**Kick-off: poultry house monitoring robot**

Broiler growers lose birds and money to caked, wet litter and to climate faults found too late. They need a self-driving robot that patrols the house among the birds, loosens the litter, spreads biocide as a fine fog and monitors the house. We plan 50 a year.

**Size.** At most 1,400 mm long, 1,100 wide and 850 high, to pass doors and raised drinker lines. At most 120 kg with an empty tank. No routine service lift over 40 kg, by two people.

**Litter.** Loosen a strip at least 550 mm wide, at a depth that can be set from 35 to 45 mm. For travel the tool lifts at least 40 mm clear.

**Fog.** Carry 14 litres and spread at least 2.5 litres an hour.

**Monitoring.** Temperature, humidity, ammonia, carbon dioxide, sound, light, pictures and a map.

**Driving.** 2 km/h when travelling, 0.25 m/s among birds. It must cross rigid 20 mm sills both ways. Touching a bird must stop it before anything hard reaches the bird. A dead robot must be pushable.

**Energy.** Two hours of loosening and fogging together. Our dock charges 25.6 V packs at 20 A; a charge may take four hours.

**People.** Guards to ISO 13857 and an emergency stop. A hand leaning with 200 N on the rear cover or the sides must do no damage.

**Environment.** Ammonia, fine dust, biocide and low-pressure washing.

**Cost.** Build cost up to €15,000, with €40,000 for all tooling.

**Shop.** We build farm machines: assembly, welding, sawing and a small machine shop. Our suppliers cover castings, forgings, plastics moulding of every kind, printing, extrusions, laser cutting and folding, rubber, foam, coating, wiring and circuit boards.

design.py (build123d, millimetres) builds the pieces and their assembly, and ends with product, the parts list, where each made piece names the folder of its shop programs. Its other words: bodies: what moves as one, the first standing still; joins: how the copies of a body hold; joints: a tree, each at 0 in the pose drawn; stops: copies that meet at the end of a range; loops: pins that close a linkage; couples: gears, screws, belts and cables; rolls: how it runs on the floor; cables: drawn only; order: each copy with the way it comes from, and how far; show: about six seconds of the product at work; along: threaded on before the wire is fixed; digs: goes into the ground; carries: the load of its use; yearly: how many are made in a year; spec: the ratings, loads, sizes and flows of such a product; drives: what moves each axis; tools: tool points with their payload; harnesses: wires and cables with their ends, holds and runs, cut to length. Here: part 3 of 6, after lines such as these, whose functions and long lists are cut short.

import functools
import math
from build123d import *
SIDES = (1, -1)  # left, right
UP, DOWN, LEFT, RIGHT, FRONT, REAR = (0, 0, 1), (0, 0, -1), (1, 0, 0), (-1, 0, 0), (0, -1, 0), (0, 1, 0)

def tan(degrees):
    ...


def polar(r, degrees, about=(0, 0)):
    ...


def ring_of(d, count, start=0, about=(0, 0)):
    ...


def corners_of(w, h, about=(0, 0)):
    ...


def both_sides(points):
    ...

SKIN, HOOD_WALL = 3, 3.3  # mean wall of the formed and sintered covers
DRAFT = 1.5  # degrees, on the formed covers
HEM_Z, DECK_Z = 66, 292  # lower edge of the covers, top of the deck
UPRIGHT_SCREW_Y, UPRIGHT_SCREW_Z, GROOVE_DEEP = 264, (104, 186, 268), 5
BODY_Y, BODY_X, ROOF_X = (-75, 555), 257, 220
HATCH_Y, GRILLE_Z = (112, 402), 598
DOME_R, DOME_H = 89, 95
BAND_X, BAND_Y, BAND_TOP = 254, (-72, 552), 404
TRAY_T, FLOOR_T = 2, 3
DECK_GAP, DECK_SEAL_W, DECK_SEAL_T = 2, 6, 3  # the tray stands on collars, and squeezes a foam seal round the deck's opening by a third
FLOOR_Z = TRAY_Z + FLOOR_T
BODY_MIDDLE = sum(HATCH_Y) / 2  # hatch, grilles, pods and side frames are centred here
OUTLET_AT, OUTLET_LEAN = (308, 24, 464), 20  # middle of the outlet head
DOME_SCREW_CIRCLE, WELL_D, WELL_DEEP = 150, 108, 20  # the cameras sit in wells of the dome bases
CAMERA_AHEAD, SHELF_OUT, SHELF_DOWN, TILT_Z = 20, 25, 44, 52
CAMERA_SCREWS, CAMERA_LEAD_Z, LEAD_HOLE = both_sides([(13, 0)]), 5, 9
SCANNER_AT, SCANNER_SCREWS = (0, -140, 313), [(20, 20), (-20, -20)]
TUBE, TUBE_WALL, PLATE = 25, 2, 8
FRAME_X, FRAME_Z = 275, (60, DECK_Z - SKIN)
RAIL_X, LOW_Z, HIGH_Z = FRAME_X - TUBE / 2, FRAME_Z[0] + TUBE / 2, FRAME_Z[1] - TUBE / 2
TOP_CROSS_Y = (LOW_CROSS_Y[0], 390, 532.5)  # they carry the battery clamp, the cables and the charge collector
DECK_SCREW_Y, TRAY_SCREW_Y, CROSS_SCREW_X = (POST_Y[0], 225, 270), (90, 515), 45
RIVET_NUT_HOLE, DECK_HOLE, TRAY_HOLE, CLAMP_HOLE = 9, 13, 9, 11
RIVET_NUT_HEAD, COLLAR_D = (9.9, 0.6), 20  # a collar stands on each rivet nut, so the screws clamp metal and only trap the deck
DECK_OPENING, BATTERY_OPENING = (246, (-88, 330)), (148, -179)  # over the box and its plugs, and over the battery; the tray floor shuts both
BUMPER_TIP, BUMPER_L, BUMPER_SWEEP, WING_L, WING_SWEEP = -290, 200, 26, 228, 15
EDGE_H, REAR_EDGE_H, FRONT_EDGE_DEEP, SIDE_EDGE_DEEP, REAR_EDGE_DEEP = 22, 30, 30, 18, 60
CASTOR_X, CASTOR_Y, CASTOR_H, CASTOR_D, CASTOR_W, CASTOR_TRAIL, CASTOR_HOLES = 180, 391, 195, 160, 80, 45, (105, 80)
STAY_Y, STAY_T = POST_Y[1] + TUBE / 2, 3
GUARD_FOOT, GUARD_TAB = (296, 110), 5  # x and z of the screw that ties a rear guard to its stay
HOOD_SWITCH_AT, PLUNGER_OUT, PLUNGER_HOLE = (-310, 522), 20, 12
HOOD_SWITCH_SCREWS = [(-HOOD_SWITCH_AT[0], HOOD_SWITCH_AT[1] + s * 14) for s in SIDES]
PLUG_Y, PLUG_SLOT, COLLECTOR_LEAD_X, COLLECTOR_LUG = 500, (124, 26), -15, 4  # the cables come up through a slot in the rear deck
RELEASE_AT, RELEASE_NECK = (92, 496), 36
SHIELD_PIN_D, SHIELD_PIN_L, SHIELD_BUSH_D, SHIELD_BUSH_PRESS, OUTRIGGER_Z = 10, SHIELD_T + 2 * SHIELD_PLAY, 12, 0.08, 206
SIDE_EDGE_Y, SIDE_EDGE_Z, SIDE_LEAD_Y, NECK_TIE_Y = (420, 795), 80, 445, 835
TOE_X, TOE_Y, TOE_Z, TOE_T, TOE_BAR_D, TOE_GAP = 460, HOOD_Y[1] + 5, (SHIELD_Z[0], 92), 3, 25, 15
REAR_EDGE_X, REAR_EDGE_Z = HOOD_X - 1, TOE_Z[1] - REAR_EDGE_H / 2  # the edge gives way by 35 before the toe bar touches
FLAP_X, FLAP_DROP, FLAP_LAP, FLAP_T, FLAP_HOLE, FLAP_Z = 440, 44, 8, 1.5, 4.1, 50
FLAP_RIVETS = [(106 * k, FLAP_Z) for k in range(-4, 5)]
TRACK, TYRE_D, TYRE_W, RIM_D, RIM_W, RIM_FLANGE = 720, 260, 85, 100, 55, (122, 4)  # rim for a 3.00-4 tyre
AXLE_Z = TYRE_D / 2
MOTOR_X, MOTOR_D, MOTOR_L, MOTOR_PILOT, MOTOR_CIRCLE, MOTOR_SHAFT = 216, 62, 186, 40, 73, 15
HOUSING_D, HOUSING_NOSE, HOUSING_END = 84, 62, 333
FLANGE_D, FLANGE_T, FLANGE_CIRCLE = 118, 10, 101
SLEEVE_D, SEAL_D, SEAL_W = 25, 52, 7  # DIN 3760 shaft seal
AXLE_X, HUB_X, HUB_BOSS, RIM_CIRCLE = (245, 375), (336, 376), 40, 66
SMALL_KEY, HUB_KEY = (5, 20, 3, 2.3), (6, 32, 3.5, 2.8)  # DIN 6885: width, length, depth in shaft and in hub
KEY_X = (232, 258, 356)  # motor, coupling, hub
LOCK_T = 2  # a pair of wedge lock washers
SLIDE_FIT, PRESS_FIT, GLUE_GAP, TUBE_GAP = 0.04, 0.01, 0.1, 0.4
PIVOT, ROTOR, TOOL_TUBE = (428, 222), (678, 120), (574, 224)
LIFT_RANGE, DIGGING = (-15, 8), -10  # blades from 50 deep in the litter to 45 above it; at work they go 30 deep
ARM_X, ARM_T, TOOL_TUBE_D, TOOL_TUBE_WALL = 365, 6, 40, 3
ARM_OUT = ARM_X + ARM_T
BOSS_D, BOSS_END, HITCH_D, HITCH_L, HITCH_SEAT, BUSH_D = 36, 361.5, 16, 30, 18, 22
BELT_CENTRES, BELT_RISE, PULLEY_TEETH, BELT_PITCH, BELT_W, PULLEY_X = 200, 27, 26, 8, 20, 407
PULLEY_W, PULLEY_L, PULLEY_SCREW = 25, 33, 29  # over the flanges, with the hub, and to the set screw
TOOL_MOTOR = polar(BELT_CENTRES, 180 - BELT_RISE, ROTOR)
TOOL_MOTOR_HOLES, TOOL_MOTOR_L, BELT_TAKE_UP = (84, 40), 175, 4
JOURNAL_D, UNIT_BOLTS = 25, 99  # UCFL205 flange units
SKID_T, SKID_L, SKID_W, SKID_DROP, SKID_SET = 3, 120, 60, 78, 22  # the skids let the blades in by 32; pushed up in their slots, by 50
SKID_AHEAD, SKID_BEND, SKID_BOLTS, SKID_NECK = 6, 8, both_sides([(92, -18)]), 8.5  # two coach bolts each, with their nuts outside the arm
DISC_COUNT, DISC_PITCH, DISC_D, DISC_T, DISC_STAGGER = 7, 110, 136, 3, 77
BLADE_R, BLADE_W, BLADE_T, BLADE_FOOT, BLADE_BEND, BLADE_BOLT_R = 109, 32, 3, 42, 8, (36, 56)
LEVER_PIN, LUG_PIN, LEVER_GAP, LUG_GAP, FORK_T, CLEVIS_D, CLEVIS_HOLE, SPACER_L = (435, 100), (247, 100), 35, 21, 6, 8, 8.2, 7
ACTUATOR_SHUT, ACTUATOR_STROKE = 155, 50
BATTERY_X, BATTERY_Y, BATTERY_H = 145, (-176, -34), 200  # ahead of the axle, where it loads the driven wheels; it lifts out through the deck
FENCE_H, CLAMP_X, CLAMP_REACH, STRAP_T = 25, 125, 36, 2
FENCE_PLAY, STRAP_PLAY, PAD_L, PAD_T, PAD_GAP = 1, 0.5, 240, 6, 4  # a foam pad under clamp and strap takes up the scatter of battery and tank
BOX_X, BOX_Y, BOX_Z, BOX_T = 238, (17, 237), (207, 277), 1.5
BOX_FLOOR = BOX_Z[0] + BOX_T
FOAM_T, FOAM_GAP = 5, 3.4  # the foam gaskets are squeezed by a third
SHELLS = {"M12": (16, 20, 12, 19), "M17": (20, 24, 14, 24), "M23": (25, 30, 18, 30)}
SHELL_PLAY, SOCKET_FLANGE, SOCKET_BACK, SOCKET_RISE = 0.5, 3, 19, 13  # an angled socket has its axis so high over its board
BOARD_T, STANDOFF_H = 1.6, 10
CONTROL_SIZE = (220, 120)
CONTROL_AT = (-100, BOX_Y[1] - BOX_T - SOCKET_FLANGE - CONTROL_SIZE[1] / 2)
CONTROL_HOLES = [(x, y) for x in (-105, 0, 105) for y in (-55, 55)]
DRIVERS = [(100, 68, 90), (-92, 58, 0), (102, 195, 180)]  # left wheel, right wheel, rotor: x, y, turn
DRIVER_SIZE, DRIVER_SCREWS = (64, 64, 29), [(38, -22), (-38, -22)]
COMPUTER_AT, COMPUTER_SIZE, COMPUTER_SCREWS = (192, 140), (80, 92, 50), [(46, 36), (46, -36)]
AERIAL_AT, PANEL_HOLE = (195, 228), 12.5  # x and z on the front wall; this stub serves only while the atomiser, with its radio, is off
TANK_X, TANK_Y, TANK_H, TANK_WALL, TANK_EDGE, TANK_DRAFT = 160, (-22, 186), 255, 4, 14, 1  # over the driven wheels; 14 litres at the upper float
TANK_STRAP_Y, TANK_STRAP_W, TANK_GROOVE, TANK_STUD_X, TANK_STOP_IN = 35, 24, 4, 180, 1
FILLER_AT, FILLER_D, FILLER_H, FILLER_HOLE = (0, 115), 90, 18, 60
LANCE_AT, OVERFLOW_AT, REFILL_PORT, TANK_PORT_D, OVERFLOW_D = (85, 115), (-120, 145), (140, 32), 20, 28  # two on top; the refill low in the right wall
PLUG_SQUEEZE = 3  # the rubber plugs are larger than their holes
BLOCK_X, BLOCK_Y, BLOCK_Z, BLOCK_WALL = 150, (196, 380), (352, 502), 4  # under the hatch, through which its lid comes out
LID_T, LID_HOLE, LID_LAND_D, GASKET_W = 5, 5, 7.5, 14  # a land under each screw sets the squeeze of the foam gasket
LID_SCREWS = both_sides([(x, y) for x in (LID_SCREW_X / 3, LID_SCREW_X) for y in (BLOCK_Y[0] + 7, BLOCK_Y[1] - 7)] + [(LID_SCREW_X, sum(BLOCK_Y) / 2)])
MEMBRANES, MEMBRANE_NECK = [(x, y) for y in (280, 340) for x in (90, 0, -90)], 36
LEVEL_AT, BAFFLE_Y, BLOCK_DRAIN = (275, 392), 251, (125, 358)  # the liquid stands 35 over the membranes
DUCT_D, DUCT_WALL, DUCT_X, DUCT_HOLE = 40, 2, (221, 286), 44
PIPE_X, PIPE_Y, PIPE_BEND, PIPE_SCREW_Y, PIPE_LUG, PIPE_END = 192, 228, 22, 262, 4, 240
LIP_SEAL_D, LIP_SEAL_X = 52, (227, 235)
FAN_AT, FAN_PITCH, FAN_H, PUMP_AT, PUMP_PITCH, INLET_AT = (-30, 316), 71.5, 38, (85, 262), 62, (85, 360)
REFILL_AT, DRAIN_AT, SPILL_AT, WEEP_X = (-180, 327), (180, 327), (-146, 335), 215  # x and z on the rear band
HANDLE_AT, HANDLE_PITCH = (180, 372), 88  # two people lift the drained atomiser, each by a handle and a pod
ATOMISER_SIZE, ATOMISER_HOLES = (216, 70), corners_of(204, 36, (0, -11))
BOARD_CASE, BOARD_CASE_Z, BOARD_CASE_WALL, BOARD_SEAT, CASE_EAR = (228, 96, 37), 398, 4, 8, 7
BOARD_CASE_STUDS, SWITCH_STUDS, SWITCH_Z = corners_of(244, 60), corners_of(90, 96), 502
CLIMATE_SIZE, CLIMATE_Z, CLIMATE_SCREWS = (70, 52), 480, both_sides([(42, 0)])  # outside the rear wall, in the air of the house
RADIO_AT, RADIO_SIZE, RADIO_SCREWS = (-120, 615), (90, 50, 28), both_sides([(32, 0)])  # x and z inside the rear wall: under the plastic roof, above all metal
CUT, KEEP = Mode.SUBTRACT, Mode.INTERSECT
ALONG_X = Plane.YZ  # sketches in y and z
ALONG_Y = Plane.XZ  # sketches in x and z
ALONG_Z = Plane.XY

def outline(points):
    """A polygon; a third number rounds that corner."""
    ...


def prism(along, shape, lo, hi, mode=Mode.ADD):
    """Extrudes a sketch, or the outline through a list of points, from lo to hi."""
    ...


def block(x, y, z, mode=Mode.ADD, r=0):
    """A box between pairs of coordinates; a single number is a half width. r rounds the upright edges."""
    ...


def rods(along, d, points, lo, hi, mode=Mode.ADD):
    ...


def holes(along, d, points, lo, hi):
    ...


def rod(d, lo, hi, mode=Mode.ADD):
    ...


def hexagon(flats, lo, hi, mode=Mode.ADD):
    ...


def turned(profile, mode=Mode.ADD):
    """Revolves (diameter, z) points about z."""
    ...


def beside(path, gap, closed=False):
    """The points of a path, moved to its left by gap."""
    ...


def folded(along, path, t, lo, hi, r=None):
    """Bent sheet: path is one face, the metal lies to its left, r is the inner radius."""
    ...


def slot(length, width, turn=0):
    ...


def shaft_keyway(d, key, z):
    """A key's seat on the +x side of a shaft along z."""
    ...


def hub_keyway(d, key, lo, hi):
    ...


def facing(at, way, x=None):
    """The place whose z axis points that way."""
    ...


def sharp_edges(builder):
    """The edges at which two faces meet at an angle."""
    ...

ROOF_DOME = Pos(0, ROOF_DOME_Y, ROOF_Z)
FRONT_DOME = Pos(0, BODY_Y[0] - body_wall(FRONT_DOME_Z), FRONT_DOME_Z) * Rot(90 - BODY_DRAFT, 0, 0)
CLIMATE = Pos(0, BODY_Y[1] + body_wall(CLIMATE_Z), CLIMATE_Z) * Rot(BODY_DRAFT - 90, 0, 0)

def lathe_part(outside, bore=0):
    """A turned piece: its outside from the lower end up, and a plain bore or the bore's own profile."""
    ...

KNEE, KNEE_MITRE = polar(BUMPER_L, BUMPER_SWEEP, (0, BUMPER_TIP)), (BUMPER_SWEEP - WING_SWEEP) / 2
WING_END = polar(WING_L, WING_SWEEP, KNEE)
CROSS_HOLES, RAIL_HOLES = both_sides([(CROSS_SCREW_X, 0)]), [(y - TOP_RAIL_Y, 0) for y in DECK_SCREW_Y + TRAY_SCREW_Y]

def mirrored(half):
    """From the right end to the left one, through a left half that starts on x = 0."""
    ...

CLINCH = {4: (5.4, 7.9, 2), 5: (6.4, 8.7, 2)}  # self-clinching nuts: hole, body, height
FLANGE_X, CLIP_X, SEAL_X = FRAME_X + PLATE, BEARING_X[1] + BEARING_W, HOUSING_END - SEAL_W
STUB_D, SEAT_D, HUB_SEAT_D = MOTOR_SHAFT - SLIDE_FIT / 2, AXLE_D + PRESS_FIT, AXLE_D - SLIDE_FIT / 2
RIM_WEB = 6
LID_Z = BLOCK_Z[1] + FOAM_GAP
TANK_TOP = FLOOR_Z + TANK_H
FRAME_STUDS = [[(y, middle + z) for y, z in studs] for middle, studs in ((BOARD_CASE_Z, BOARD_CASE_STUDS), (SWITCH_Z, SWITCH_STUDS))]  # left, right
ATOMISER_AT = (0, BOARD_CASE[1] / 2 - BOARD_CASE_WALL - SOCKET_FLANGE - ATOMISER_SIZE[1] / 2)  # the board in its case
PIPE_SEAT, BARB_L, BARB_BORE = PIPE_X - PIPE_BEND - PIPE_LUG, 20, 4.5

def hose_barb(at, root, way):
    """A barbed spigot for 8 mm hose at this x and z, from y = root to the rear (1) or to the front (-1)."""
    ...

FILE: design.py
def make_fog_pipe():
    """From the block along the tank to the pod's duct, with z = 0 on its axis; turned over, it serves the right side."""
    start, mouth = (BLOCK_X, PIPE_Y), (PIPE_X + PIPE_BEND + 2, OUTLET_AT[1])
    with BuildLine() as way:
        FilletPolyline(start, (PIPE_X, PIPE_Y), (PIPE_X, mouth[1]), mouth, radius=PIPE_BEND)
    with BuildPart() as pipe:
        with BuildSketch(Plane((*start, 0), z_dir=LEFT)):
            Circle(DUCT_D / 2)
            Circle(DUCT_D / 2 - DUCT_WALL, mode=CUT)
        sweep(path=way.line)
        lead_in = [(BLOCK_X, PIPE_Y + DUCT_D / 2 - 1), (BLOCK_X + 6, PIPE_Y + DUCT_D / 2 + 1), (BLOCK_X, PIPE_Y + DUCT_D / 2 + 1)]
        revolve(outline(lead_in), Axis((*start, 0), LEFT), mode=CUT)
        # The socket is 5 wider than the duct, and its lip seal takes up the rest.
        bore, room, groove, outside = (mouth[1] + d / 2 for d in (DUCT_D - 2 * DUCT_WALL, DUCT_D + 5, LIP_SEAL_D, LIP_SEAL_D + 5))
        socket = [(mouth[0], bore), (DUCT_X[0] - 2, bore), (DUCT_X[0] - 2, room), (LIP_SEAL_X[0], room), (LIP_SEAL_X[0], groove), (LIP_SEAL_X[1], groove),
                  (LIP_SEAL_X[1], room), (PIPE_END - 3, room), (PIPE_END, groove), (PIPE_END, outside), (LIP_SEAL_X[0] - 3, outside), (mouth[0], room + 1)]
        revolve(outline(socket), Axis((*mouth, 0), LEFT))
        prism(ALONG_X, [(PIPE_Y + 18.5, -7), (PIPE_SCREW_Y + 7, -7, 6), (PIPE_SCREW_Y + 7, 7, 6), (PIPE_Y + 18.5, 7)], PIPE_SEAT, PIPE_SEAT + PIPE_LUG)
        holes(ALONG_X, 4.5, [(PIPE_SCREW_Y, 0)], PIPE_SEAT, PIPE_SEAT + PIPE_LUG)
        block((TANK_X + 1, PIPE_X - DUCT_D / 2 + 1), (mouth[1] + 28, mouth[1] + 48), 2)  # bears on the tank while the duct is pushed in
    return pipe.part


def make_block_gasket():
    with BuildPart() as gasket:
        block(BLOCK_X, BLOCK_Y, (0, FOAM_T), r=7)
        block(BLOCK_X - GASKET_W, (BLOCK_Y[0] + GASKET_W, BLOCK_Y[1] - GASKET_W), (0, FOAM_T), CUT, r=2)
        holes(ALONG_Z, LID_LAND_D + 0.5, LID_SCREWS, 0, FOAM_T)
    return gasket.part


FAN_SCREWS = corners_of(FAN_PITCH, FAN_PITCH, FAN_AT)
PUMP_SCREWS = [(PUMP_AT[0] + s * PUMP_PITCH / 2, PUMP_AT[1]) for s in SIDES]
HOSE_Z = 22  # the pump's ports, over the lid


def make_block_lid():
    with BuildPart() as lid:
        block(BLOCK_X, BLOCK_Y, (0, LID_T), r=7)
        block(BLOCK_X - 15, (BAFFLE_Y, BAFFLE_Y + 3), (-75, 0))  # the baffle keeps droplets from the ducts
        rods(ALONG_Z, 10, FAN_SCREWS + PUMP_SCREWS, -6, 0)
        holes(ALONG_Z, 5, FAN_SCREWS + PUMP_SCREWS, LID_T - 9.5, LID_T)
        holes(ALONG_Z, 76, [FAN_AT], -6, LID_T)
        rods(ALONG_Z, LID_LAND_D, LID_SCREWS, -FOAM_GAP, 0)
        holes(ALONG_Z, LID_HOLE, LID_SCREWS, -FOAM_GAP, LID_T)
        x, y = INLET_AT
        rods(ALONG_Z, 14, [INLET_AT], 0, LID_T + HOSE_Z + 7)  # inlet elbow with a barbed spigot for the hose
        hose_barb((x, LID_T + HOSE_Z), y, -1)
        holes(ALONG_Z, 6, [INLET_AT], 0, LID_T + HOSE_Z + 3)
        holes(ALONG_Y, BARB_BORE, [(x, LID_T + HOSE_Z)], y - BARB_L, y)
    return lid.part


@functools.cache
def tank_form(inset=0):
    """The inside of the mould, which parts at half height; a groove on top takes the strap."""
    lean, top = tan(TANK_DRAFT) * (TANK_H / 2 - inset), TANK_H - inset
    with BuildPart() as form:
        for z, less in ((inset, inset + lean), (TANK_H / 2, inset), (top, inset + lean)):
            with BuildSketch(Plane((0, sum(TANK_Y) / 2, z))):
                RectangleRounded(2 * (TANK_X - less), TANK_Y[1] - TANK_Y[0] - 2 * less, TANK_EDGE + 10 - less)
        loft(ruled=True)
        fillet(sharp_edges(form), TANK_EDGE - inset)
        y, w, z = TANK_STRAP_Y, TANK_STRAP_W / 2 + 2 + inset * tan(15), top - TANK_GROOVE
        prism(ALONG_X, [(y - w - 20, z + 20 * tan(30)), (y - w, z, 4 + inset), (y + w, z, 4 + inset), (y + w + 20, z + 20 * tan(30))], -TANK_X, TANK_X, CUT)
        neck = beside([(FILLER_D / 2 + 8, TANK_H), (FILLER_D / 2, TANK_H), (FILLER_D / 2 - 1, TANK_H + FILLER_H), (0, TANK_H + FILLER_H)], inset)
        rim = [(neck[0][0], top - 5), neck[0], (*neck[1], 4 + inset), (*neck[2], 8 - inset), neck[3], (0, top - 5)]
        revolve(Pos(FILLER_AT) * Plane.XZ.location * outline(rim), Axis((*FILLER_AT, 0), (0, 0, 1)))
    return form.part


TANK_SIDE = Pos(tan(TANK_DRAFT) * (TANK_H / 2 - REFILL_PORT[1]) - TANK_X, *REFILL_PORT) * Rot(0, -90 - TANK_DRAFT, 0)


def make_tank():
    with BuildPart() as tank:
        add(tank_form())
        add(tank_form(TANK_WALL), mode=CUT)
        holes(ALONG_Z, FILLER_HOLE, [FILLER_AT], TANK_H, TANK_H + FILLER_H)
        holes(ALONG_Z, TANK_PORT_D, [LANCE_AT], TANK_H - 10, TANK_H)
        holes(ALONG_Z, OVERFLOW_D, [OVERFLOW_AT], TANK_H - 10, TANK_H)
        with Locations(TANK_SIDE):
            Cylinder(TANK_PORT_D / 2, 4 * TANK_WALL, mode=CUT)
    return tank.part


def make_tank_stop():
    with BuildPart() as stop:
        prism(ALONG_Z, [(-60, 0), (60, 0), (60, 2 * TANK_EDGE, 8), (-60, 2 * TANK_EDGE, 8)], -FLOOR_T / 2, FLOOR_T / 2)
    return stop.part


def make_tank_strap():
    x, foot, high = TANK_X + STRAP_PLAY, TANK_STUD_X + 13, TANK_H - TANK_GROOVE + PAD_GAP
    with BuildPart() as strap:
        folded(ALONG_Y, [(-foot, 0), (-x, 0), (-x, high), (x, high), (x, 0), (foot, 0)], STRAP_T, -TANK_STRAP_W / 2, TANK_STRAP_W / 2)
        holes(ALONG_Z, 5.5, both_sides([(TANK_STUD_X, 0)]), 0, STRAP_T)
    return strap.part


# ---- Boards
MICRO_PEG, MINI_PEG, ROTOR_FUSE_AT = 4.7, 6.7, (76, 26)  # the pegs of the Micro-Fit and Mini-Fit sockets, from the board's edge, and of the large fuse holder
# Sockets of the control board for what is inside the box: their edge and their place along it
SUPPLY_PLUGS = [("+x", -26), ("-y", 87), ("+x", 31)]  # left wheel, right wheel, rotor
SIGNAL_PLUGS = [("+x", -44), ("-y", 66), ("+x", 10)]
COMPUTER_PLUG = -8  # on the +x edge


def bare_board(size, screws=(), pegs=(), fuses=()):
    with BuildPart() as board:
        block(size[0] / 2, size[1] / 2, (0, BOARD_T))
        for d, places in ((3.2, screws), (3, pegs), (2.4, fuses)):
            if places:
                holes(ALONG_Z, d, places, 0, BOARD_T)
    return board.part


def make_control_board():
    x, y = CONTROL_SIZE[0] / 2 - MICRO_PEG, CONTROL_SIZE[1] / 2 - MICRO_PEG
    pegs = [(x, along) if edge == "+x" else (along, -y) for edge, along in SIGNAL_PLUGS] + [(CONTROL_SIZE[0] / 2 - MINI_PEG, COMPUTER_PLUG)]
    return bare_board(CONTROL_SIZE, CONTROL_HOLES, pegs, [ROTOR_FUSE_AT])


def make_atomiser_board():
    return bare_board(ATOMISER_SIZE, ATOMISER_HOLES)


def make_climate_board():
    return bare_board(CLIMATE_SIZE)


# ---- Standard parts
HEX_FLATS = {4: 7, 5: 8, 6: 10, 8: 13, 10: 16, 14: 21}


@functools.cache
def cap_screw(d, length):
    head, key = {3: (5.5, 2.5), 4: (7, 3), 5: (8.5, 4), 6: (10, 5), 8: (13, 6)}[d]
    with BuildPart() as screw:
        turned([(0, -length), (d, -length), (d, 0), (head, 0), (head, 0.9 * d), (0.9 * head, d), (0, d)])
        hexagon(key, 0.45 * d, d, CUT)
    return screw.part


@functools.cache
def button_screw(d, length, flange=0):
    head, key = {3: (5.7, 2), 4: (7.6, 2.5), 5: (9.5, 3), 6: (10.5, 4)}[d]
    with BuildPart() as screw:
        turned([(0, -length), (d, -length), (d, 0), (head, 0), (head, 0.1 * d), (0.9 * head, 0.24 * d), (0.48 * head, 0.55 * d), (0, 0.55 * d)])
        if flange:
            rod(flange, 0, 0.2 * d)
        hexagon(key, 0.2 * d, d, CUT)
    return screw.part


@functools.cache
def hex_bolt(d, length):
    with BuildPart() as bolt:
        rod(d, -length, 0)
        hexagon(HEX_FLATS[d], 0, {6: 4, 10: 6.4, 14: 8.8}[d])
    return bolt.part


@functools.cache
def lock_nut(d):
    body, high = {4: (3.2, 5), 5: (4.7, 6.2), 6: (5.2, 7), 8: (6.8, 9.2), 10: (8.4, 11.4), 14: (12.8, 17)}[d]
    with BuildPart() as nut:
        hexagon(HEX_FLATS[d], 0, body)
        rod(0.87 * HEX_FLATS[d], body, high)
        rod(d, 0, high, CUT)
    return nut.part


@functools.cache
def panel_nut(d, flats, high):
    with BuildPart() as nut:
        hexagon(flats, 0, high)
        rod(d, 0, high, CUT)
    return nut.part


@functools.cache
def stepped(bore, start, *steps):
    """A round part from z = start through (diameter, up to z) steps."""
    lows = [start, *(z for _, z in steps)]
    return lathe_part([(d, z) for (d, top), low in zip(steps, lows) for z in (low, top)], bore)


def clinch_nut(d):
    shank, body, high = CLINCH[d]
    return stepped(d, -0.9, (shank, 0), (body, high))


@functools.cache
def tapping_screw(d, length):
    return lathe_part([(0.2 * d, -length), (d, 0.8 * d - length), (d, 0), (1.9 * d, 0), (1.9 * d, 0.48 * d), (1.26 * d, 0.83 * d)])


@functools.cache
def make_rib_screw():
    with BuildPart() as screw:
        turned([(0, -16), (6, -16), (6, -3.7), (13.4, 0), (0, 0)])
        hexagon(4, -2.6, 0, CUT)
    return screw.part


@functools.cache
def make_rivet_nut():
    return lathe_part([(RIVET_NUT_HOLE, -11), (RIVET_NUT_HOLE, 0), (RIVET_NUT_HEAD[0], 0), RIVET_NUT_HEAD],
                      [(6, -11), (6, -4.5), (7.2, -4.5), (7.2, RIVET_NUT_HEAD[1])])


BLIND_RIVET_D = 4  # body diameter
BLIND_RIVET_GRIP = 2 * FLAP_T + TOE_T  # strip, flap and toe plate
BLIND_RIVET_HEAD = 8.4  # head diameter
BLIND_RIVET_RIM = 0.59  # thickness of the head's rim, over the sheet
BLIND_RIVET_CROWN = 1.7  # height of the head over the sheet
BLIND_RIVET_SINK = 0.0  # depth of the 120 degree countersink, 0 for a dome head
BLIND_RIVET_BULB = 5.8  # diameter of the set blind end
BLIND_RIVET_MANDREL = 2.45  # mandrel diameter


def make_blind_rivet_body():
    bore, back = BLIND_RIVET_MANDREL / 2, -BLIND_RIVET_GRIP
    with BuildPart() as body:
        with BuildSketch(Plane.XZ):
            with BuildLine():
                Polyline((BLIND_RIVET_HEAD / 2, BLIND_RIVET_RIM), (BLIND_RIVET_HEAD / 2, 0), (BLIND_RIVET_D / 2, -BLIND_RIVET_SINK), (BLIND_RIVET_D / 2, back))
                Spline((BLIND_RIVET_D / 2, back), (BLIND_RIVET_BULB / 2, back - 0.4 * BLIND_RIVET_D), (0.54 * BLIND_RIVET_D, back - BLIND_RIVET_D), tangents=((1, 0), (-0.2, -1)))  # swollen by the mandrel
                Polyline((0.54 * BLIND_RIVET_D, back - BLIND_RIVET_D), (bore, back - BLIND_RIVET_D), (bore, BLIND_RIVET_CROWN))
                ThreePointArc((bore, BLIND_RIVET_CROWN), (0.32 * BLIND_RIVET_HEAD, BLIND_RIVET_RIM + 0.72 * (BLIND_RIVET_CROWN - BLIND_RIVET_RIM)), (BLIND_RIVET_HEAD / 2, BLIND_RIVET_RIM))
            make_face()
        revolve(axis=Axis.Z)
    return body.part


def make_blind_rivet_mandrel():
    top, tail = 0.3 * BLIND_RIVET_CROWN, -BLIND_RIVET_GRIP - BLIND_RIVET_D
    with BuildPart() as mandrel:
        with Locations((0, 0, (top + tail) / 2)):
            Cylinder(BLIND_RIVET_MANDREL / 2, top - tail)  # broken off inside the head
        with Locations((0, 0, tail - 0.2 * BLIND_RIVET_D)):
            Cylinder(0.46 * BLIND_RIVET_D, 0.4 * BLIND_RIVET_D)
        fillet(mandrel.edges().group_by(Axis.Z)[0], 0.25 * BLIND_RIVET_D)
    return mandrel.part


@functools.cache
def parallel_key(key):
    with BuildPart() as piece:
        prism(ALONG_X, slot(key[1], key[0], 90), -key[2], key[0] - key[2])
    return piece.part


def open_ring(outside, bore, gap, t):
    with BuildPart() as ring:
        add(stepped(bore, 0, (outside, t)))
        block(gap / 2, (-outside, 0), 5, CUT)
    return ring.part


def make_shaft_seal():
    return lathe_part([(SEAL_D, 0), (SEAL_D, SEAL_W)], [(SEAL_D - 5, 0), (SEAL_D - 5, 5), (31, 5), (31, 1), (SLEEVE_D, 1), (SLEEVE_D, 2), (27, 4), (SLEEVE_D, 6),
                                                        (SLEEVE_D, SEAL_W)])


def make_hitch_pin():
    with BuildPart() as pin:
        add(stepped(0, -HITCH_L - 18, (12, -HITCH_L), (HITCH_D - SLIDE_FIT, 0), (24, 11)))
        hexagon(8, 5, 11, CUT)
    return pin.part


def make_shield_pin():
    with BuildPart() as pin:
        add(stepped(0, -SHIELD_PIN_L - 13, (8, -SHIELD_PIN_L), (SHIELD_PIN_D - SLIDE_FIT, 0), (16, 7)))
        hexagon(5, 3, 7, CUT)
    return pin.part


def make_skid_bolt():
    with BuildPart() as bolt:
        turned([(0, -25), (8, -25), (8, 0), (20, 0), (20, 1), (12, 4.5, 8), (0, 4.5)])
        block(4, 4, (-5, 0))
    return bolt.part


@functools.cache
def clevis_pin(gap):
    grip = gap + 2 * FORK_T + 1
    return stepped(0, -grip - 3, (CLEVIS_D, -grip - 0.75), (6, -grip), (CLEVIS_D, 0), (13, 2.5))


@functools.cache
def circular_socket(shell, angled=False):
    """z = 0 lies on the back of the wall. An angled one stands on a board, a straight one has a lead."""
    thread, flange, length, _ = SHELLS[shell]
    with BuildPart() as socket:
        add(stepped(0, -SOCKET_BACK, (thread - 3, -SOCKET_FLANGE), (flange, 0), (thread, length)))
        if angled:
            block(thread / 2, (-SOCKET_RISE, thread / 2), (-SOCKET_BACK, -SOCKET_FLANGE))
        rod(thread - 4, length - 1, length, CUT)
    return socket.part


def socket_nut(shell):
    return panel_nut(SHELLS[shell][0], SHELLS[shell][3], 3)


# ---- Bought units
def make_tyre():
    bead, half = RIM_D - 2.5, TYRE_W / 2  # the beads are stretched onto the rim
    side = [(bead, RIM_W / 2), (RIM_FLANGE[0] + 2, RIM_W / 2), (150, half, 20), (TYRE_D, half, 34)]
    with BuildPart() as tyre:
        turned([(p[0], -p[1], *p[2:]) for p in side] + side[::-1])
        grooves = [Rot(0, 0, 20 * k + 5 * s) * Pos(TYRE_D / 2 - 3, 0, s * 20) * Rot(0, -s * 22, 0) for s in SIDES for k in range(18)]
        with Locations(*grooves):  # between the lugs
            Box(9, 12, 34, mode=CUT)
    return tyre.part


MOTOR_LEAD, BRAKE_CABLE = (0, -38, 26 - MOTOR_L), (0, -40, 7 - MOTOR_L)  # the cable gland, and the stop for the sheath of the hand release


def make_wheel_motor():
    with BuildPart() as motor:
        add(stepped(0, -MOTOR_L, (MOTOR_D - 4, 45 - MOTOR_L), (MOTOR_D - 2, -72), (MOTOR_D, -8), (HOUSING_D, 0), (MOTOR_PILOT - SLIDE_FIT, 3)))
        rods(ALONG_Y, 16, [(0, MOTOR_LEAD[2])], MOTOR_LEAD[1], 0)
        rods(ALONG_Y, 9, [(0, BRAKE_CABLE[2])], BRAKE_CABLE[1], 0)
        rod(MOTOR_SHAFT + 0.1, -30, 3, CUT)
        holes(ALONG_Z, 5.5, ring_of(MOTOR_CIRCLE, 4, 45), -8, 0)
    return motor.part


def motor_shaft(length, key_at):
    with BuildPart() as shaft:
        add(lathe_part([(STUB_D, -29.9), (STUB_D, length - 0.5), (STUB_D - 1, length)]))
        shaft_keyway(MOTOR_SHAFT, SMALL_KEY, key_at)
    return shaft.part


def make_rotor_motor():
    with BuildPart() as motor:
        add(stepped(0, -TOOL_MOTOR_L - 14, (25, -TOOL_MOTOR_L), (MOTOR_D - 2, -60), (MOTOR_D, 0), (44, 35)))
        block(49, 31, (0, 8), r=9)
        rod(MOTOR_SHAFT + 0.1, -30, 35, CUT)
        holes(ALONG_Z, 5.5, corners_of(*TOOL_MOTOR_HOLES), 0, 8)
    return motor.part


PULLEY_D = PULLEY_TEETH * BELT_PITCH / math.pi - 1.37  # over the teeth
BELT_X, TOOTH_R = PULLEY_X + PULLEY_W / 2, PULLEY_D / 2 - 1


def make_pulley():
    with BuildPart() as pulley:
        add(stepped(MOTOR_SHAFT, 0, (71, 1.5), (PULLEY_D, PULLEY_W - 1.5), (71, PULLEY_W), (40, PULLEY_L)))
        holes(ALONG_Z, 5.4, ring_of(2 * TOOTH_R, PULLEY_TEETH, 90), 1.5, PULLEY_W - 1.5)
        hub_keyway(MOTOR_SHAFT, SMALL_KEY, 0, PULLEY_L)
        holes(ALONG_Y, 5, [(0, PULLEY_SCREW)], 0, 20)
    return pulley.part


def make_belt():
    runs = [(BELT_PITCH * k, s * TOOTH_R) for s in SIDES for k in range(1, BELT_CENTRES // BELT_PITCH)]
    wraps = [polar(TOOTH_R, a + 360 * k / PULLEY_TEETH, (x, 0)) for x, a in ((0, 90), (BELT_CENTRES, -90)) for k in range(PULLEY_TEETH // 2 + 1)]
    with BuildPart() as belt:
        for d, mode in ((PULLEY_D + 4.4, Mode.ADD), (PULLEY_D, CUT)):
            prism(ALONG_Z, Pos(BELT_CENTRES / 2, 0) * slot(BELT_CENTRES + d, d), -BELT_W / 2, BELT_W / 2, mode)
        rods(ALONG_Z, 4.7, runs + wraps, -BELT_W / 2, BELT_W / 2)
    return belt.part


def make_flange_unit():
    with BuildPart() as unit:
        prism(ALONG_Z, [(-65, -9, 9), (0, -36, 34), (65, -9, 9), (65, 9, 9), (0, 36, 34), (-65, 9, 9)], 0, 14)
        add(lathe_part([(64, 14), (62, 27)]))
        rod(33.8, 0, 27, CUT)
        rod(50, 0, 7, CUT)
        rod(48, 24, 27, CUT)
        holes(ALONG_Z, 16, both_sides([(UNIT_BOLTS / 2, 0)]), 0, 14)
    return unit.part


def make_unit_ring():
    with BuildPart() as ring:
        add(stepped(JOURNAL_D, 1.7, (33.7, 35.8)))
        holes(ALONG_Y, 6, [(0, 31)], 0, 20)
    return ring.part


CASTOR_AXLE = (CASTOR_TRAIL, CASTOR_D / 2 - CASTOR_H)


def make_castor_plate():
    with BuildPart() as plate:
        block(70, 55, (-4, 0), r=10)
        holes(ALONG_Z, 11, corners_of(*CASTOR_HOLES), -4, 0)
        add(stepped(0, -29, (22, -25.2), (14, -10.8), (78, -4)))
    return plate.part


def make_castor_fork():
    (y, z), x = CASTOR_AXLE, CASTOR_W / 2 + 4
    with BuildPart() as fork:
        folded(ALONG_Y, [(-x, z - 20), (-x, -25), (x, -25), (x, z - 20)], 4, -50, 90, 6)
        prism(ALONG_X, [(-43, -17), (-43, -32), (y - 8, z - 16, 10), (y + 20, z - 16, 12), (43, -32), (43, -17)], -50, 50, KEEP)
        rod(84, -21, -11)
        rod(14.2, -30, 0, CUT)
        rods(ALONG_X, 12, [CASTOR_AXLE], -x - 10, x + 10)
    return fork.part


def make_castor_wheel():
    half, hub = CASTOR_W / 2, CASTOR_W / 2 + 3.8
    side = [(12.2, hub), (26, hub), (26, 20), (80, 20), (80, half), (CASTOR_D, half, 16)]
    with BuildPart() as wheel:
        turned([(p[0], -p[1], *p[2:]) for p in side] + side[::-1])
    return wheel.part


def make_actuator():
    """The rear pin is the origin, the rod points along y, the motor lies on top."""
    with BuildPart() as actuator:
        prism(ALONG_X, [(-10, -10, 9), (15, -10), (15, 10), (-10, 10, 9)], -10, 10)
        prism(ALONG_Y, Pos(0, 19) * slot(82, 44, 90), 14, 44)
        rods(ALONG_Y, 33, [(0, 0)], 44, ACTUATOR_SHUT - 17)
        rods(ALONG_Y, 34, [(0, 38)], 44, 102)
        rods(ALONG_Z, 10, [(0, 29)], 55, 66)
        holes(ALONG_Y, 20.2, [(0, 0)], 43.9, ACTUATOR_SHUT)
        holes(ALONG_X, CLEVIS_HOLE, [(0, 0)], -10, 10)
    return actuator.part


def make_actuator_rod():
    with BuildPart() as ram:
        rods(ALONG_Y, 20, [(0, 0)], 44 - ACTUATOR_SHUT, 10)
        holes(ALONG_X, CLEVIS_HOLE, [(0, 0)], -10, 10)
    return ram.part


BATTERY_SOCKET = (-60, BATTERY_Y[0] + 28, BATTERY_H + 16)  # the mouth of its sealed M23 socket


def make_battery():
    x, y, z = BATTERY_SOCKET
    middle = sum(BATTERY_Y) / 2
    with BuildPart() as battery:
        block(BATTERY_X, BATTERY_Y, (0, BATTERY_H), r=8)
        fillet(battery.edges().group_by(Axis.Z)[-1], 4)
        block(62, (middle - 20, middle + 30), (BATTERY_H, BATTERY_H + 7), r=6)  # the handle, folded down
        block(52, (middle - 20, middle + 18), (BATTERY_H, BATTERY_H + 7), CUT)
        block((x + 18, x + 50), (y - 15, y + 15), (BATTERY_H, z + 13), r=2)
        rods(ALONG_X, 23, [(y, z)], x, x + 18)
    return battery.part


def sockets(mouths):
    """Cuts the mouth of a socket at each (middle, way out, way along its row, width, height)."""
    for at, out, row, wide, high in mouths:
        with Locations(facing(at, out, row)):
            Box(wide, high, 5, mode=CUT)

def finned_unit(size, screws, mouths=()):
    x, y, high = size[0] / 2, size[1] / 2, size[2]
    with BuildPart() as unit:
        block(x, y, (0, high), r=3)
        with Locations((0, -y / 2, high)):
            with GridLocations(8, 0, int(x / 4) - 1, 1):
                Box(4, y + 8, 6, mode=CUT)
        for u, v in screws:
            block((u - 8, u + 6) if u > 0 else (u - 6, u + 8), (v - 7, v + 7), (0, 3), r=1)
        holes(ALONG_Z, 4.5, screws, 0, 3)
        sockets(mouths)
    return unit.part


RJ45_JACK = (12, 8.4)  # IEC 60603-7
DRIVER_LEADS = {"motor": ((-15, 18, DRIVER_SIZE[2]), UP), "supply": ((DRIVER_SIZE[0] / 2, -10, 15), LEFT), "signals": ((DRIVER_SIZE[0] / 2, 14, 15), LEFT)}
COMPUTER_SOCKETS = {"supply": ((COMPUTER_SIZE[0] / 2, 14, 30), LEFT, REAR, 10, 10), "network": ((COMPUTER_SIZE[0] / 2, -10, 40), LEFT, REAR, *RJ45_JACK),
                    "aerial": ((COMPUTER_AT[0] - AERIAL_AT[0], COMPUTER_SIZE[1] / 2, AERIAL_AT[1] - BOX_FLOOR), REAR, LEFT, 8.4, 8.4)}
ISOLATOR_DEEP = 42


def make_isolator():
    with BuildPart() as isolator:
        block(20, 18, (-ISOLATOR_DEEP, 0), r=2)
        add(stepped(0, 0, (12, 11), (9, 20)))
    return isolator.part


COLLECTOR_LEAD = (COLLECTOR_LEAD_X, PLUG_Y - TOP_CROSS_Y[-1], -2)


def make_collector():
    """It stands on the deck with its pads upright; the dock's arm comes over the hood and into the well."""
    with BuildPart() as collector:
        block(34, (-44, 14), (0, 36), r=4)
        block(CROSS_SCREW_X + 10, 11, (0, COLLECTOR_LUG), r=5)
        for s in SIDES:
            block((s * 7, s * 29), (14, 17), (8, 34))
        block(3, (14, 15), (8, 34))  # the pilot pad makes last and breaks first
        rods(ALONG_Z, 16, [COLLECTOR_LEAD[:2]], COLLECTOR_LEAD[2], 0)
        holes(ALONG_Z, 6.6, CROSS_HOLES, 0, COLLECTOR_LUG)
    return collector.part


def make_brake_release():
    with BuildPart() as release:
        add(stepped(0, -34, (RELEASE_NECK - 3, -14), (RELEASE_NECK, 0), (44, 3)))
        rod(12.1, -10, 3, CUT)
    return release.part


def make_brake_knob():
    with BuildPart() as knob:
        add(stepped(0, -9.9, (12, 3.2), (36, 9)))
        block(5, 21, (9, 28), r=4)
    return knob.part


BUMPER_LINE = mirrored([(0, BUMPER_TIP), KNEE, WING_END])


def make_safety_edge():
    with BuildPart() as edge:
        prism(ALONG_Z, beside(BUMPER_LINE, -TUBE / 2) + beside(BUMPER_LINE, -TUBE / 2 - FRONT_EDGE_DEEP)[::-1], -EDGE_H / 2, EDGE_H / 2)
        nose = [face for face in edge.faces() if face.normal_at().Y < -0.5]
        fillet([e for face in nose for e in face.edges() if e.length > 2 * EDGE_H], 6)
    return edge.part


def straight_edge(half, high, deep):
    """A contact edge along x, with its back on y = 0."""
    prism(ALONG_X, [(0, -high / 2), (deep, 2 - high / 2, 6), (deep, high / 2 - 2, 6), (0, high / 2)], -half, half)


def make_side_edge():
    with BuildPart() as edge:
        straight_edge((SIDE_EDGE_Y[1] - SIDE_EDGE_Y[0]) / 2, EDGE_H, SIDE_EDGE_DEEP)
    return edge.part


def make_rear_edge():
    with BuildPart() as edge:
        straight_edge(REAR_EDGE_X, REAR_EDGE_H, REAR_EDGE_DEEP)
        block(REAR_EDGE_X + 1, REAR_EDGE_DEEP + 1, REAR_EDGE_H, KEEP, r=30)
    return edge.part


def make_hood_switch():
    """Its plunger comes up through the bracket, and the hood holds it 4 down, of its travel of 6."""
    with BuildPart() as switch:
        block((-PLUNGER_OUT - 8, 8), 21, (-23, 0), r=3)
        rods(ALONG_Z, 9, [(-PLUNGER_OUT, 0)], 0, 2 * PLATE)
        holes(ALONG_Z, 4.5, [(0, y - HOOD_SWITCH_AT[1]) for _, y in HOOD_SWITCH_SCREWS], -23, 0)
    return switch.part


def make_handle():
    x = HANDLE_PITCH / 2
    with BuildLine() as bow:
        FilletPolyline((-x, 0, 0), (-x, 0, 35), (x, 0, 35), (x, 0, 0), radius=12)
    with BuildPart() as handle:
        with BuildSketch(Plane((-x, 0, 0))):
            Circle(5)
        sweep(path=bow.line)
        holes(ALONG_Z, 5, both_sides([(x, 0)]), 0, 12)
    return handle.part


def make_body_seal():
    """Round the top of the band, so that the blower draws all its air through the filters."""
    with BuildPart() as seal:
        block(BAND_X + 4, (BAND_Y[0] - 4, BAND_Y[1] + 4), (BAND_TOP - 9, BAND_TOP), r=2 * TRAY_T + 4)
        block(BAND_X, BAND_Y, (0, BAND_TOP), CUT, r=2 * TRAY_T)
    return seal.part


def make_deck_seal():
    (wide, (front, rear)), (narrow, nose) = DECK_OPENING, BATTERY_OPENING
    with BuildPart() as seal:
        for more, mode in ((DECK_SEAL_W, Mode.ADD), (0, CUT)):
            block(wide + more, (front - more, rear + more), (0, DECK_SEAL_T), mode, r=8 + more)
            block(narrow + more, (nose - more, 0), (0, DECK_SEAL_T), mode, r=8 + more)
    return seal.part


def make_lip_seal():
    wide = LIP_SEAL_X[1] - LIP_SEAL_X[0]
    return lathe_part([(LIP_SEAL_D, 0), (LIP_SEAL_D, wide)], [(LIP_SEAL_D - 4, 0), (LIP_SEAL_D - 4, wide - 3), (DUCT_D - 1, 0), (DUCT_D - 1, 2), (LIP_SEAL_D - 5, wide)])


def make_dome():
    high = DOME_H - SKIN
    with BuildPart() as dome:
        with BuildSketch(Plane.XZ):
            for r, mode in ((DOME_R, Mode.ADD), (DOME_R - SKIN, CUT)):
                with BuildLine():
                    CenterArc((0, high - DOME_R), r, 0, 90)
                    Polyline((0, high - DOME_R + r), (0, 0), (r, 0), (r, high - DOME_R))
                make_face(mode=mode)
        revolve(axis=Axis.Z)
    return dome.part


def make_camera_base():
    with BuildPart() as base:
        rod(38, 0, 18)
        rod(16.1, 8, 18, CUT)
        holes(ALONG_Z, 3, CAMERA_SCREWS, 0, 7)
    return base.part


def make_camera_yoke():
    with BuildPart() as yoke:
        turned([(0, 8.1), (16, 8.1), (16, 18.2), (64, 18.2, 8), (64, TILT_Z + 22, 12), (0, TILT_Z + 22)])
        prism(ALONG_X, [(-40, 80), (-40, 18), (-20, 18), (-8, 30), (40, 30), (40, 80)], -17.2, 17.2, CUT)
        holes(ALONG_X, 8.1, [(0, TILT_Z)], -26, 26)
    return yoke.part


def make_camera_head():
    with BuildPart() as head:
        rods(ALONG_X, 42, [(0, 0)], -17, 17)
        rods(ALONG_X, 8, [(0, 0)], -25, 25)
        rods(ALONG_Y, 18, [(0, 0)], -42, 0)
        rods(ALONG_Y, 28, [(0, 0)], -50, -42)
        holes(ALONG_Y, 22, [(0, 0)], -50, -48)
    return head.part


def make_scanner():
    with BuildPart() as scanner:
        block(25, 25, (0, 34), r=4)
        add(lathe_part([(48, 34), (42, 66), (36, 70)]))
        holes(ALONG_Z, 3, SCANNER_SCREWS, 0, 7)
    return scanner.part


def make_membrane():
    """z = 0 lies on the floor of the block; the piezo disc is in the recess."""
    return lathe_part([(30, -32), (30, -14), (MEMBRANE_NECK, -14), (MEMBRANE_NECK, 0), (46, 0), (46, 4)], [(0, -32), (0, 1), (20, 1), (20, 4)])


def make_fan():
    with BuildPart() as fan:
        block(40, 40, (0, FAN_H), r=4)
        rod(77, 0, FAN_H, CUT)
        block(39, 1.5, (0, 8))
        block(1.5, 39, (0, 8))
        add(stepped(0, 0, (42, 9), (12, 28)))
        holes(ALONG_Z, 4.4, corners_of(FAN_PITCH, FAN_PITCH), 0, FAN_H)
    return fan.part


def make_impeller():
    with BuildPart() as impeller:
        with Locations(*[Rot(0, 0, 360 * k / 7) * Pos(27, 0, 23) * Rot(50, 0, 0) for k in range(7)]):
            Box(19, 28, 1.2)
        rod(43, 9.3, FAN_H - 1)
        rod(12.1, 0, 28.1, CUT)
    return impeller.part


PUMP_HALF = 36


def make_pump():
    with BuildPart() as pump:
        block(PUMP_PITCH / 2 + 7, 12, (0, 4), r=4)
        add(stepped(0, 0, (50, 34), (37, 84)))
        rods(ALONG_Y, 8, [(0, HOSE_Z)], -PUMP_HALF, PUMP_HALF)
        holes(ALONG_Z, 4.5, both_sides([(PUMP_PITCH / 2, 0)]), 0, 4)
    return pump.part


def tank_elbow(port, hose):
    """A rubber-sealed plug in a port of the tank, with a hose spigot toward -y."""
    with BuildPart() as elbow:
        add(stepped(0, -10, (port + PLUG_SQUEEZE, 0), (port + 8, 5), (hose + 8, HOSE_Z + hose / 2 + 4)))
        rods(ALONG_Y, hose, [(0, HOSE_Z)], -port, 0)
    return elbow.part


def make_suction_lance():
    """Its lower float says empty; the upper one says full, 17 under the tank's roof, and the dock stops filling."""
    with BuildPart() as lance:
        add(tank_elbow(TANK_PORT_D, 8))
        add(stepped(0, 10 - TANK_H, (18, 45 - TANK_H), (10, -30), (18, -14), (10, 0)))
    return lance.part


SWITCH_SIZE = (124, 80, 28)
SWITCH_PORTS = {name: ((s * (SWITCH_SIZE[0] / 2 + 10), y, 15), (s, 0, 0), UP)
                for name, s, y in (("roof camera", -1, 26), ("front camera", -1, 0), ("scanner", -1, -26), ("base", 1, 0), ("radio", 1, 26))}


def make_network_switch():
    with BuildPart() as switch:
        block(SWITCH_SIZE[0] / 2, SWITCH_STUDS[0][1] + 7, (0, 2), r=3)
        block(SWITCH_SIZE[0] / 2, SWITCH_SIZE[1] / 2, (0, SWITCH_SIZE[2]), r=2)
        holes(ALONG_Z, 4.5, SWITCH_STUDS, 0, 2)
        for (x, y, z), _, _ in SWITCH_PORTS.values():
            rods(ALONG_X, 14, [(y, z)], *sorted((0, x)))
    return switch.part


def make_radio():
    """z = 0 lies on the inside of the body."""
    with BuildPart() as radio:
        block(RADIO_SIZE[0] / 2, RADIO_SIZE[1] / 2, (-RADIO_SIZE[2], 0), r=6)
        holes(ALONG_Z, 4, RADIO_SCREWS, -9, 0)
    return radio.part


TIE_MOUNT_H = 5


@functools.cache
def make_tie_mount():
    """The cable lies along x, and the tie passes under the bridge."""
    with BuildPart() as mount:
        block(9.5, 9.5, (0, 1.5), r=4)
        block(4.5, 2.5, (0, TIE_MOUNT_H))
        block(2.5, 3, (1.5, TIE_MOUNT_H - 1.5), CUT)
    return mount.part


def make_stop_button():
    return lathe_part([(22, -13), (22, 0), (29.5, 0), (29.5, 11), (18, 11), (18, 20), (40, 20, 1.5), (40, 39, 9)])


def make_stop_contacts():
    with BuildPart() as contacts:
        block(14.5, 14.5, (-19, -13), r=2)
        block(10, 19, (-47, -19))
    return contacts.part


# ---- Places
def on_side(x, y=0, z=0):
    """For pieces drawn in y and z, with their own z along x."""
    return Pos(x, y, z) * ALONG_X.location


def standing(points, z, way=UP):
    return [facing((*p, z), way, LEFT) for p in points]


def on_axles(x, points=((0, 0),), turn=Rot()):
    """The same places on the left drive unit, then on the right one."""
    return [facing((0, 0, AXLE_Z), (s, 0, 0), UP) * Pos(*p, x) * turn for s in SIDES for p in points]


def outward(x, points):
    """Looking away from the middle, on the left and then on the right."""
    return [facing((s * x, *p), (s, 0, 0), (0, s, 0)) for s in SIDES for p in points]


OVER = Rot(180, 0, 0)
QUARTER = Rot(0, 0, 90)
BUMPERS, WINGS = ([Pos(s * start[0], start[1], LOW_Z) * Rot(0, 90 - 90 * s, sweep) * Pos(length / 2, 0, 0) for s in SIDES]
                  for start, length, sweep in (((0, BUMPER_TIP), BUMPER_L, BUMPER_SWEEP), (KNEE, WING_L, WING_SWEEP)))
TOP_CROSS_TUBES = [Pos(0, y, HIGH_Z) * Rot(turn, 0, 0) for y, turn in zip(TOP_CROSS_Y, (90, -90, 0))]  # the holes of the middle one only vent it
CLAMP = Pos(0, TOP_CROSS_Y[0] - TUBE / 2, FRAME_Z[1] - TUBE)
CLAMP_SEATS = [TOP_CROSS_TUBES[0] * Pos(*p, TUBE / 2) for p in CROSS_HOLES]
CASTORS = [Pos(s * CASTOR_X, CASTOR_Y, CASTOR_H) for s in SIDES]
WHEEL_MOTORS = [place * Rot(0, 0, 90 - 90 * s) for place, s in zip(on_axles(MOTOR_X), SIDES)]
COUPLING_SCREWS = on_axles(KEY_X[1], [(0, STUB_D / 2 + 8)], Rot(-90, 0, 0))
HOUSING_SEATS, RIM_SEATS = on_axles(FLANGE_X + FLANGE_T, ring_of(FLANGE_CIRCLE, 4, 45)), on_axles(TRACK / 2 + RIM_WEB, ring_of(RIM_CIRCLE, 4, 45))
AXLE_SEATS, ON_LOCK = on_axles(HUB_X[1] + 4), Pos(0, 0, LOCK_T)
UPRIGHT_SCREWS = [(UPRIGHT_SCREW_Y, z) for z in UPRIGHT_SCREW_Z]
DISCS = [on_side(DISC_PITCH * (k - DISC_COUNT // 2), *ROTOR) * Rot(0, 0, DISC_STAGGER * k) for k in range(DISC_COUNT)]
BLADE_SIDES = [1, 1, *SIDES * (DISC_COUNT - 2), -1, -1]  # on the end discs both blades point inward
BLADES = [DISCS[k // 2] * Rot(0, 0, 180 * k) * facing((BLADE_R, 0, s * DISC_T / 2), RIGHT, (0, 0, s)) for k, s in enumerate(BLADE_SIDES)]
ROTOR_MOTOR = on_side(ARM_OUT, *TOOL_MOTOR) * Rot(0, 0, -BELT_RISE)
PULLEYS = [on_side(PULLEY_X, *centre) * Rot(0, 0, -BELT_RISE) for centre in (TOOL_MOTOR, ROTOR)]
FLANGE_UNITS = outward(ARM_OUT, [ROTOR])
SKIDS = [Pos(0, *ROTOR) * Rot(-DIGGING, 0, 0) * side for side in outward(ARM_X - SKID_T, [(-SKID_AHEAD, 0)])]
SKID_SEATS = [skid * Pos(p) for skid in SKIDS for p in SKID_BOLTS]
LEVER_X, LUG_X = LEVER_GAP / 2 + FORK_T, LUG_GAP / 2 + FORK_T
RIVET_SEATS = [facing((x, TOE_Y - 2 * FLAP_T, z), FRONT) for x, z in FLAP_RIVETS]
DRIVER_PLACES = [Pos(x, y, BOX_FLOOR) * Rot(0, 0, turn) for x, y, turn in DRIVERS]
COMPUTER = Pos(*COMPUTER_AT, BOX_FLOOR) * Rot(0, 0, 180)
COLLECTOR, RELEASE = Pos(0, TOP_CROSS_Y[-1], DECK_Z), Pos(*RELEASE_AT, DECK_Z)
BEHIND_WALL, BEHIND_CHEEK = Pos(0, 0, -BOX_T) * OVER, Pos(0, 0, -SKIN * (1 + tan(DRAFT)))
AERIAL = facing((AERIAL_AT[0], BOX_Y[0], AERIAL_AT[1]), FRONT, LEFT)
BOX_TOP = BOX_Z[1] + FOAM_GAP + BOX_T
GUARD_FEET = [facing((x, STAY_Y, z), REAR) for x, z in both_sides([GUARD_FOOT])]
STRAP_PADS = [CLAMP * Pos(0, TANK_STRAP_W / 2 + 2 - CLAMP_REACH, 0), Pos(0, TANK_STRAP_Y, TANK_TOP - TANK_GROOVE + PAD_GAP)]
BODY_SIDES = [Pos(0, BODY_MIDDLE, 0) * Rot(0, 0, 90 - 90 * s) for s in SIDES]
FRAME_WALLS = [side * facing((BAND_X - TRAY_T, 0, 0), RIGHT, FRONT) for side in BODY_SIDES]
SWITCH = FRAME_WALLS[1] * Pos(0, SWITCH_Z, TRAY_T)
WALL_STUDS = [[wall * Pos(p) for p in studs] for wall, studs in zip(FRAME_WALLS, FRAME_STUDS)]
CASE_LID = facing((BAND_X - 2 * TRAY_T, BODY_MIDDLE, BOARD_CASE_Z), LEFT, REAR)
CASE = CASE_LID * Pos(0, 0, -BOARD_CASE[2] - FOAM_GAP)
CONTROL_BOARD, ATOMISER_BOARD = Pos(*CONTROL_AT, BOX_Z[0] + STANDOFF_H), CASE * Pos(*ATOMISER_AT, BOARD_SEAT)
CLIMATE_BOARD = CLIMATE * facing((0, -SOCKET_RISE - BOARD_T, SOCKET_FLANGE + CLIMATE_SIZE[1] / 2), REAR, LEFT)
GRILLES = [side * Pos(ROOF_X + 0.5, 0, GRILLE_Z) for side in BODY_SIDES]
OUTLETS = [Pos(s * OUTLET_AT[0], *OUTLET_AT[1:]) * Rot(-OUTLET_LEAN, 0, 0) for s in SIDES]
CAMERAS = [ROOF_DOME * Pos(0, -CAMERA_AHEAD, -WELL_DEEP), FRONT_DOME * Pos(0, -SHELF_DOWN, SHELF_OUT) * Rot(-90, 0, 0)]
LEVEL_SENSOR = facing((BLOCK_X, *LEVEL_AT), LEFT, REAR)
DOME_GROMMETS = [ROOF_DOME * facing((0, WELL_D / 2, CAMERA_LEAD_Z - WELL_DEEP), FRONT),
                 FRONT_DOME * facing((0, CAMERA_LEAD_Z - SHELF_DOWN, -WELL_DEEP - SKIN), DOWN)]
REFILL, DRAIN, SPILL = (facing((x, BAND_Y[1], z), REAR, LEFT) for x, z in (REFILL_AT, DRAIN_AT, SPILL_AT))
BEHIND_BAND = Pos(0, 0, -TRAY_T) * OVER
LANCE, OVERFLOW = Pos(*LANCE_AT, TANK_TOP) * Rot(0, 0, 180), Pos(*OVERFLOW_AT, TANK_TOP) * Rot(0, 0, 215)
REFILL_ELBOW = Pos(0, 0, FLOOR_Z) * TANK_SIDE * Rot(0, 0, 180)
LID_TOP = LID_Z + LID_T
PUMP = Pos(*PUMP_AT, LID_TOP)


def board_sockets(board, size, row, wall):
    pieces = {"link": "Link socket", "link in": "Link socket", "charge": "Charge socket", "membranes": "Membrane socket"}
    return {name: (pieces.get(name, "Signal socket"), shell, board * facing((x, size[1] / 2 + SOCKET_FLANGE, BOARD_T + SOCKET_RISE), REAR, RIGHT), wall)
            for name, (shell, x) in row.items()}


CLIMATE_SOCKETS = {"climate": ("M12", 0)}
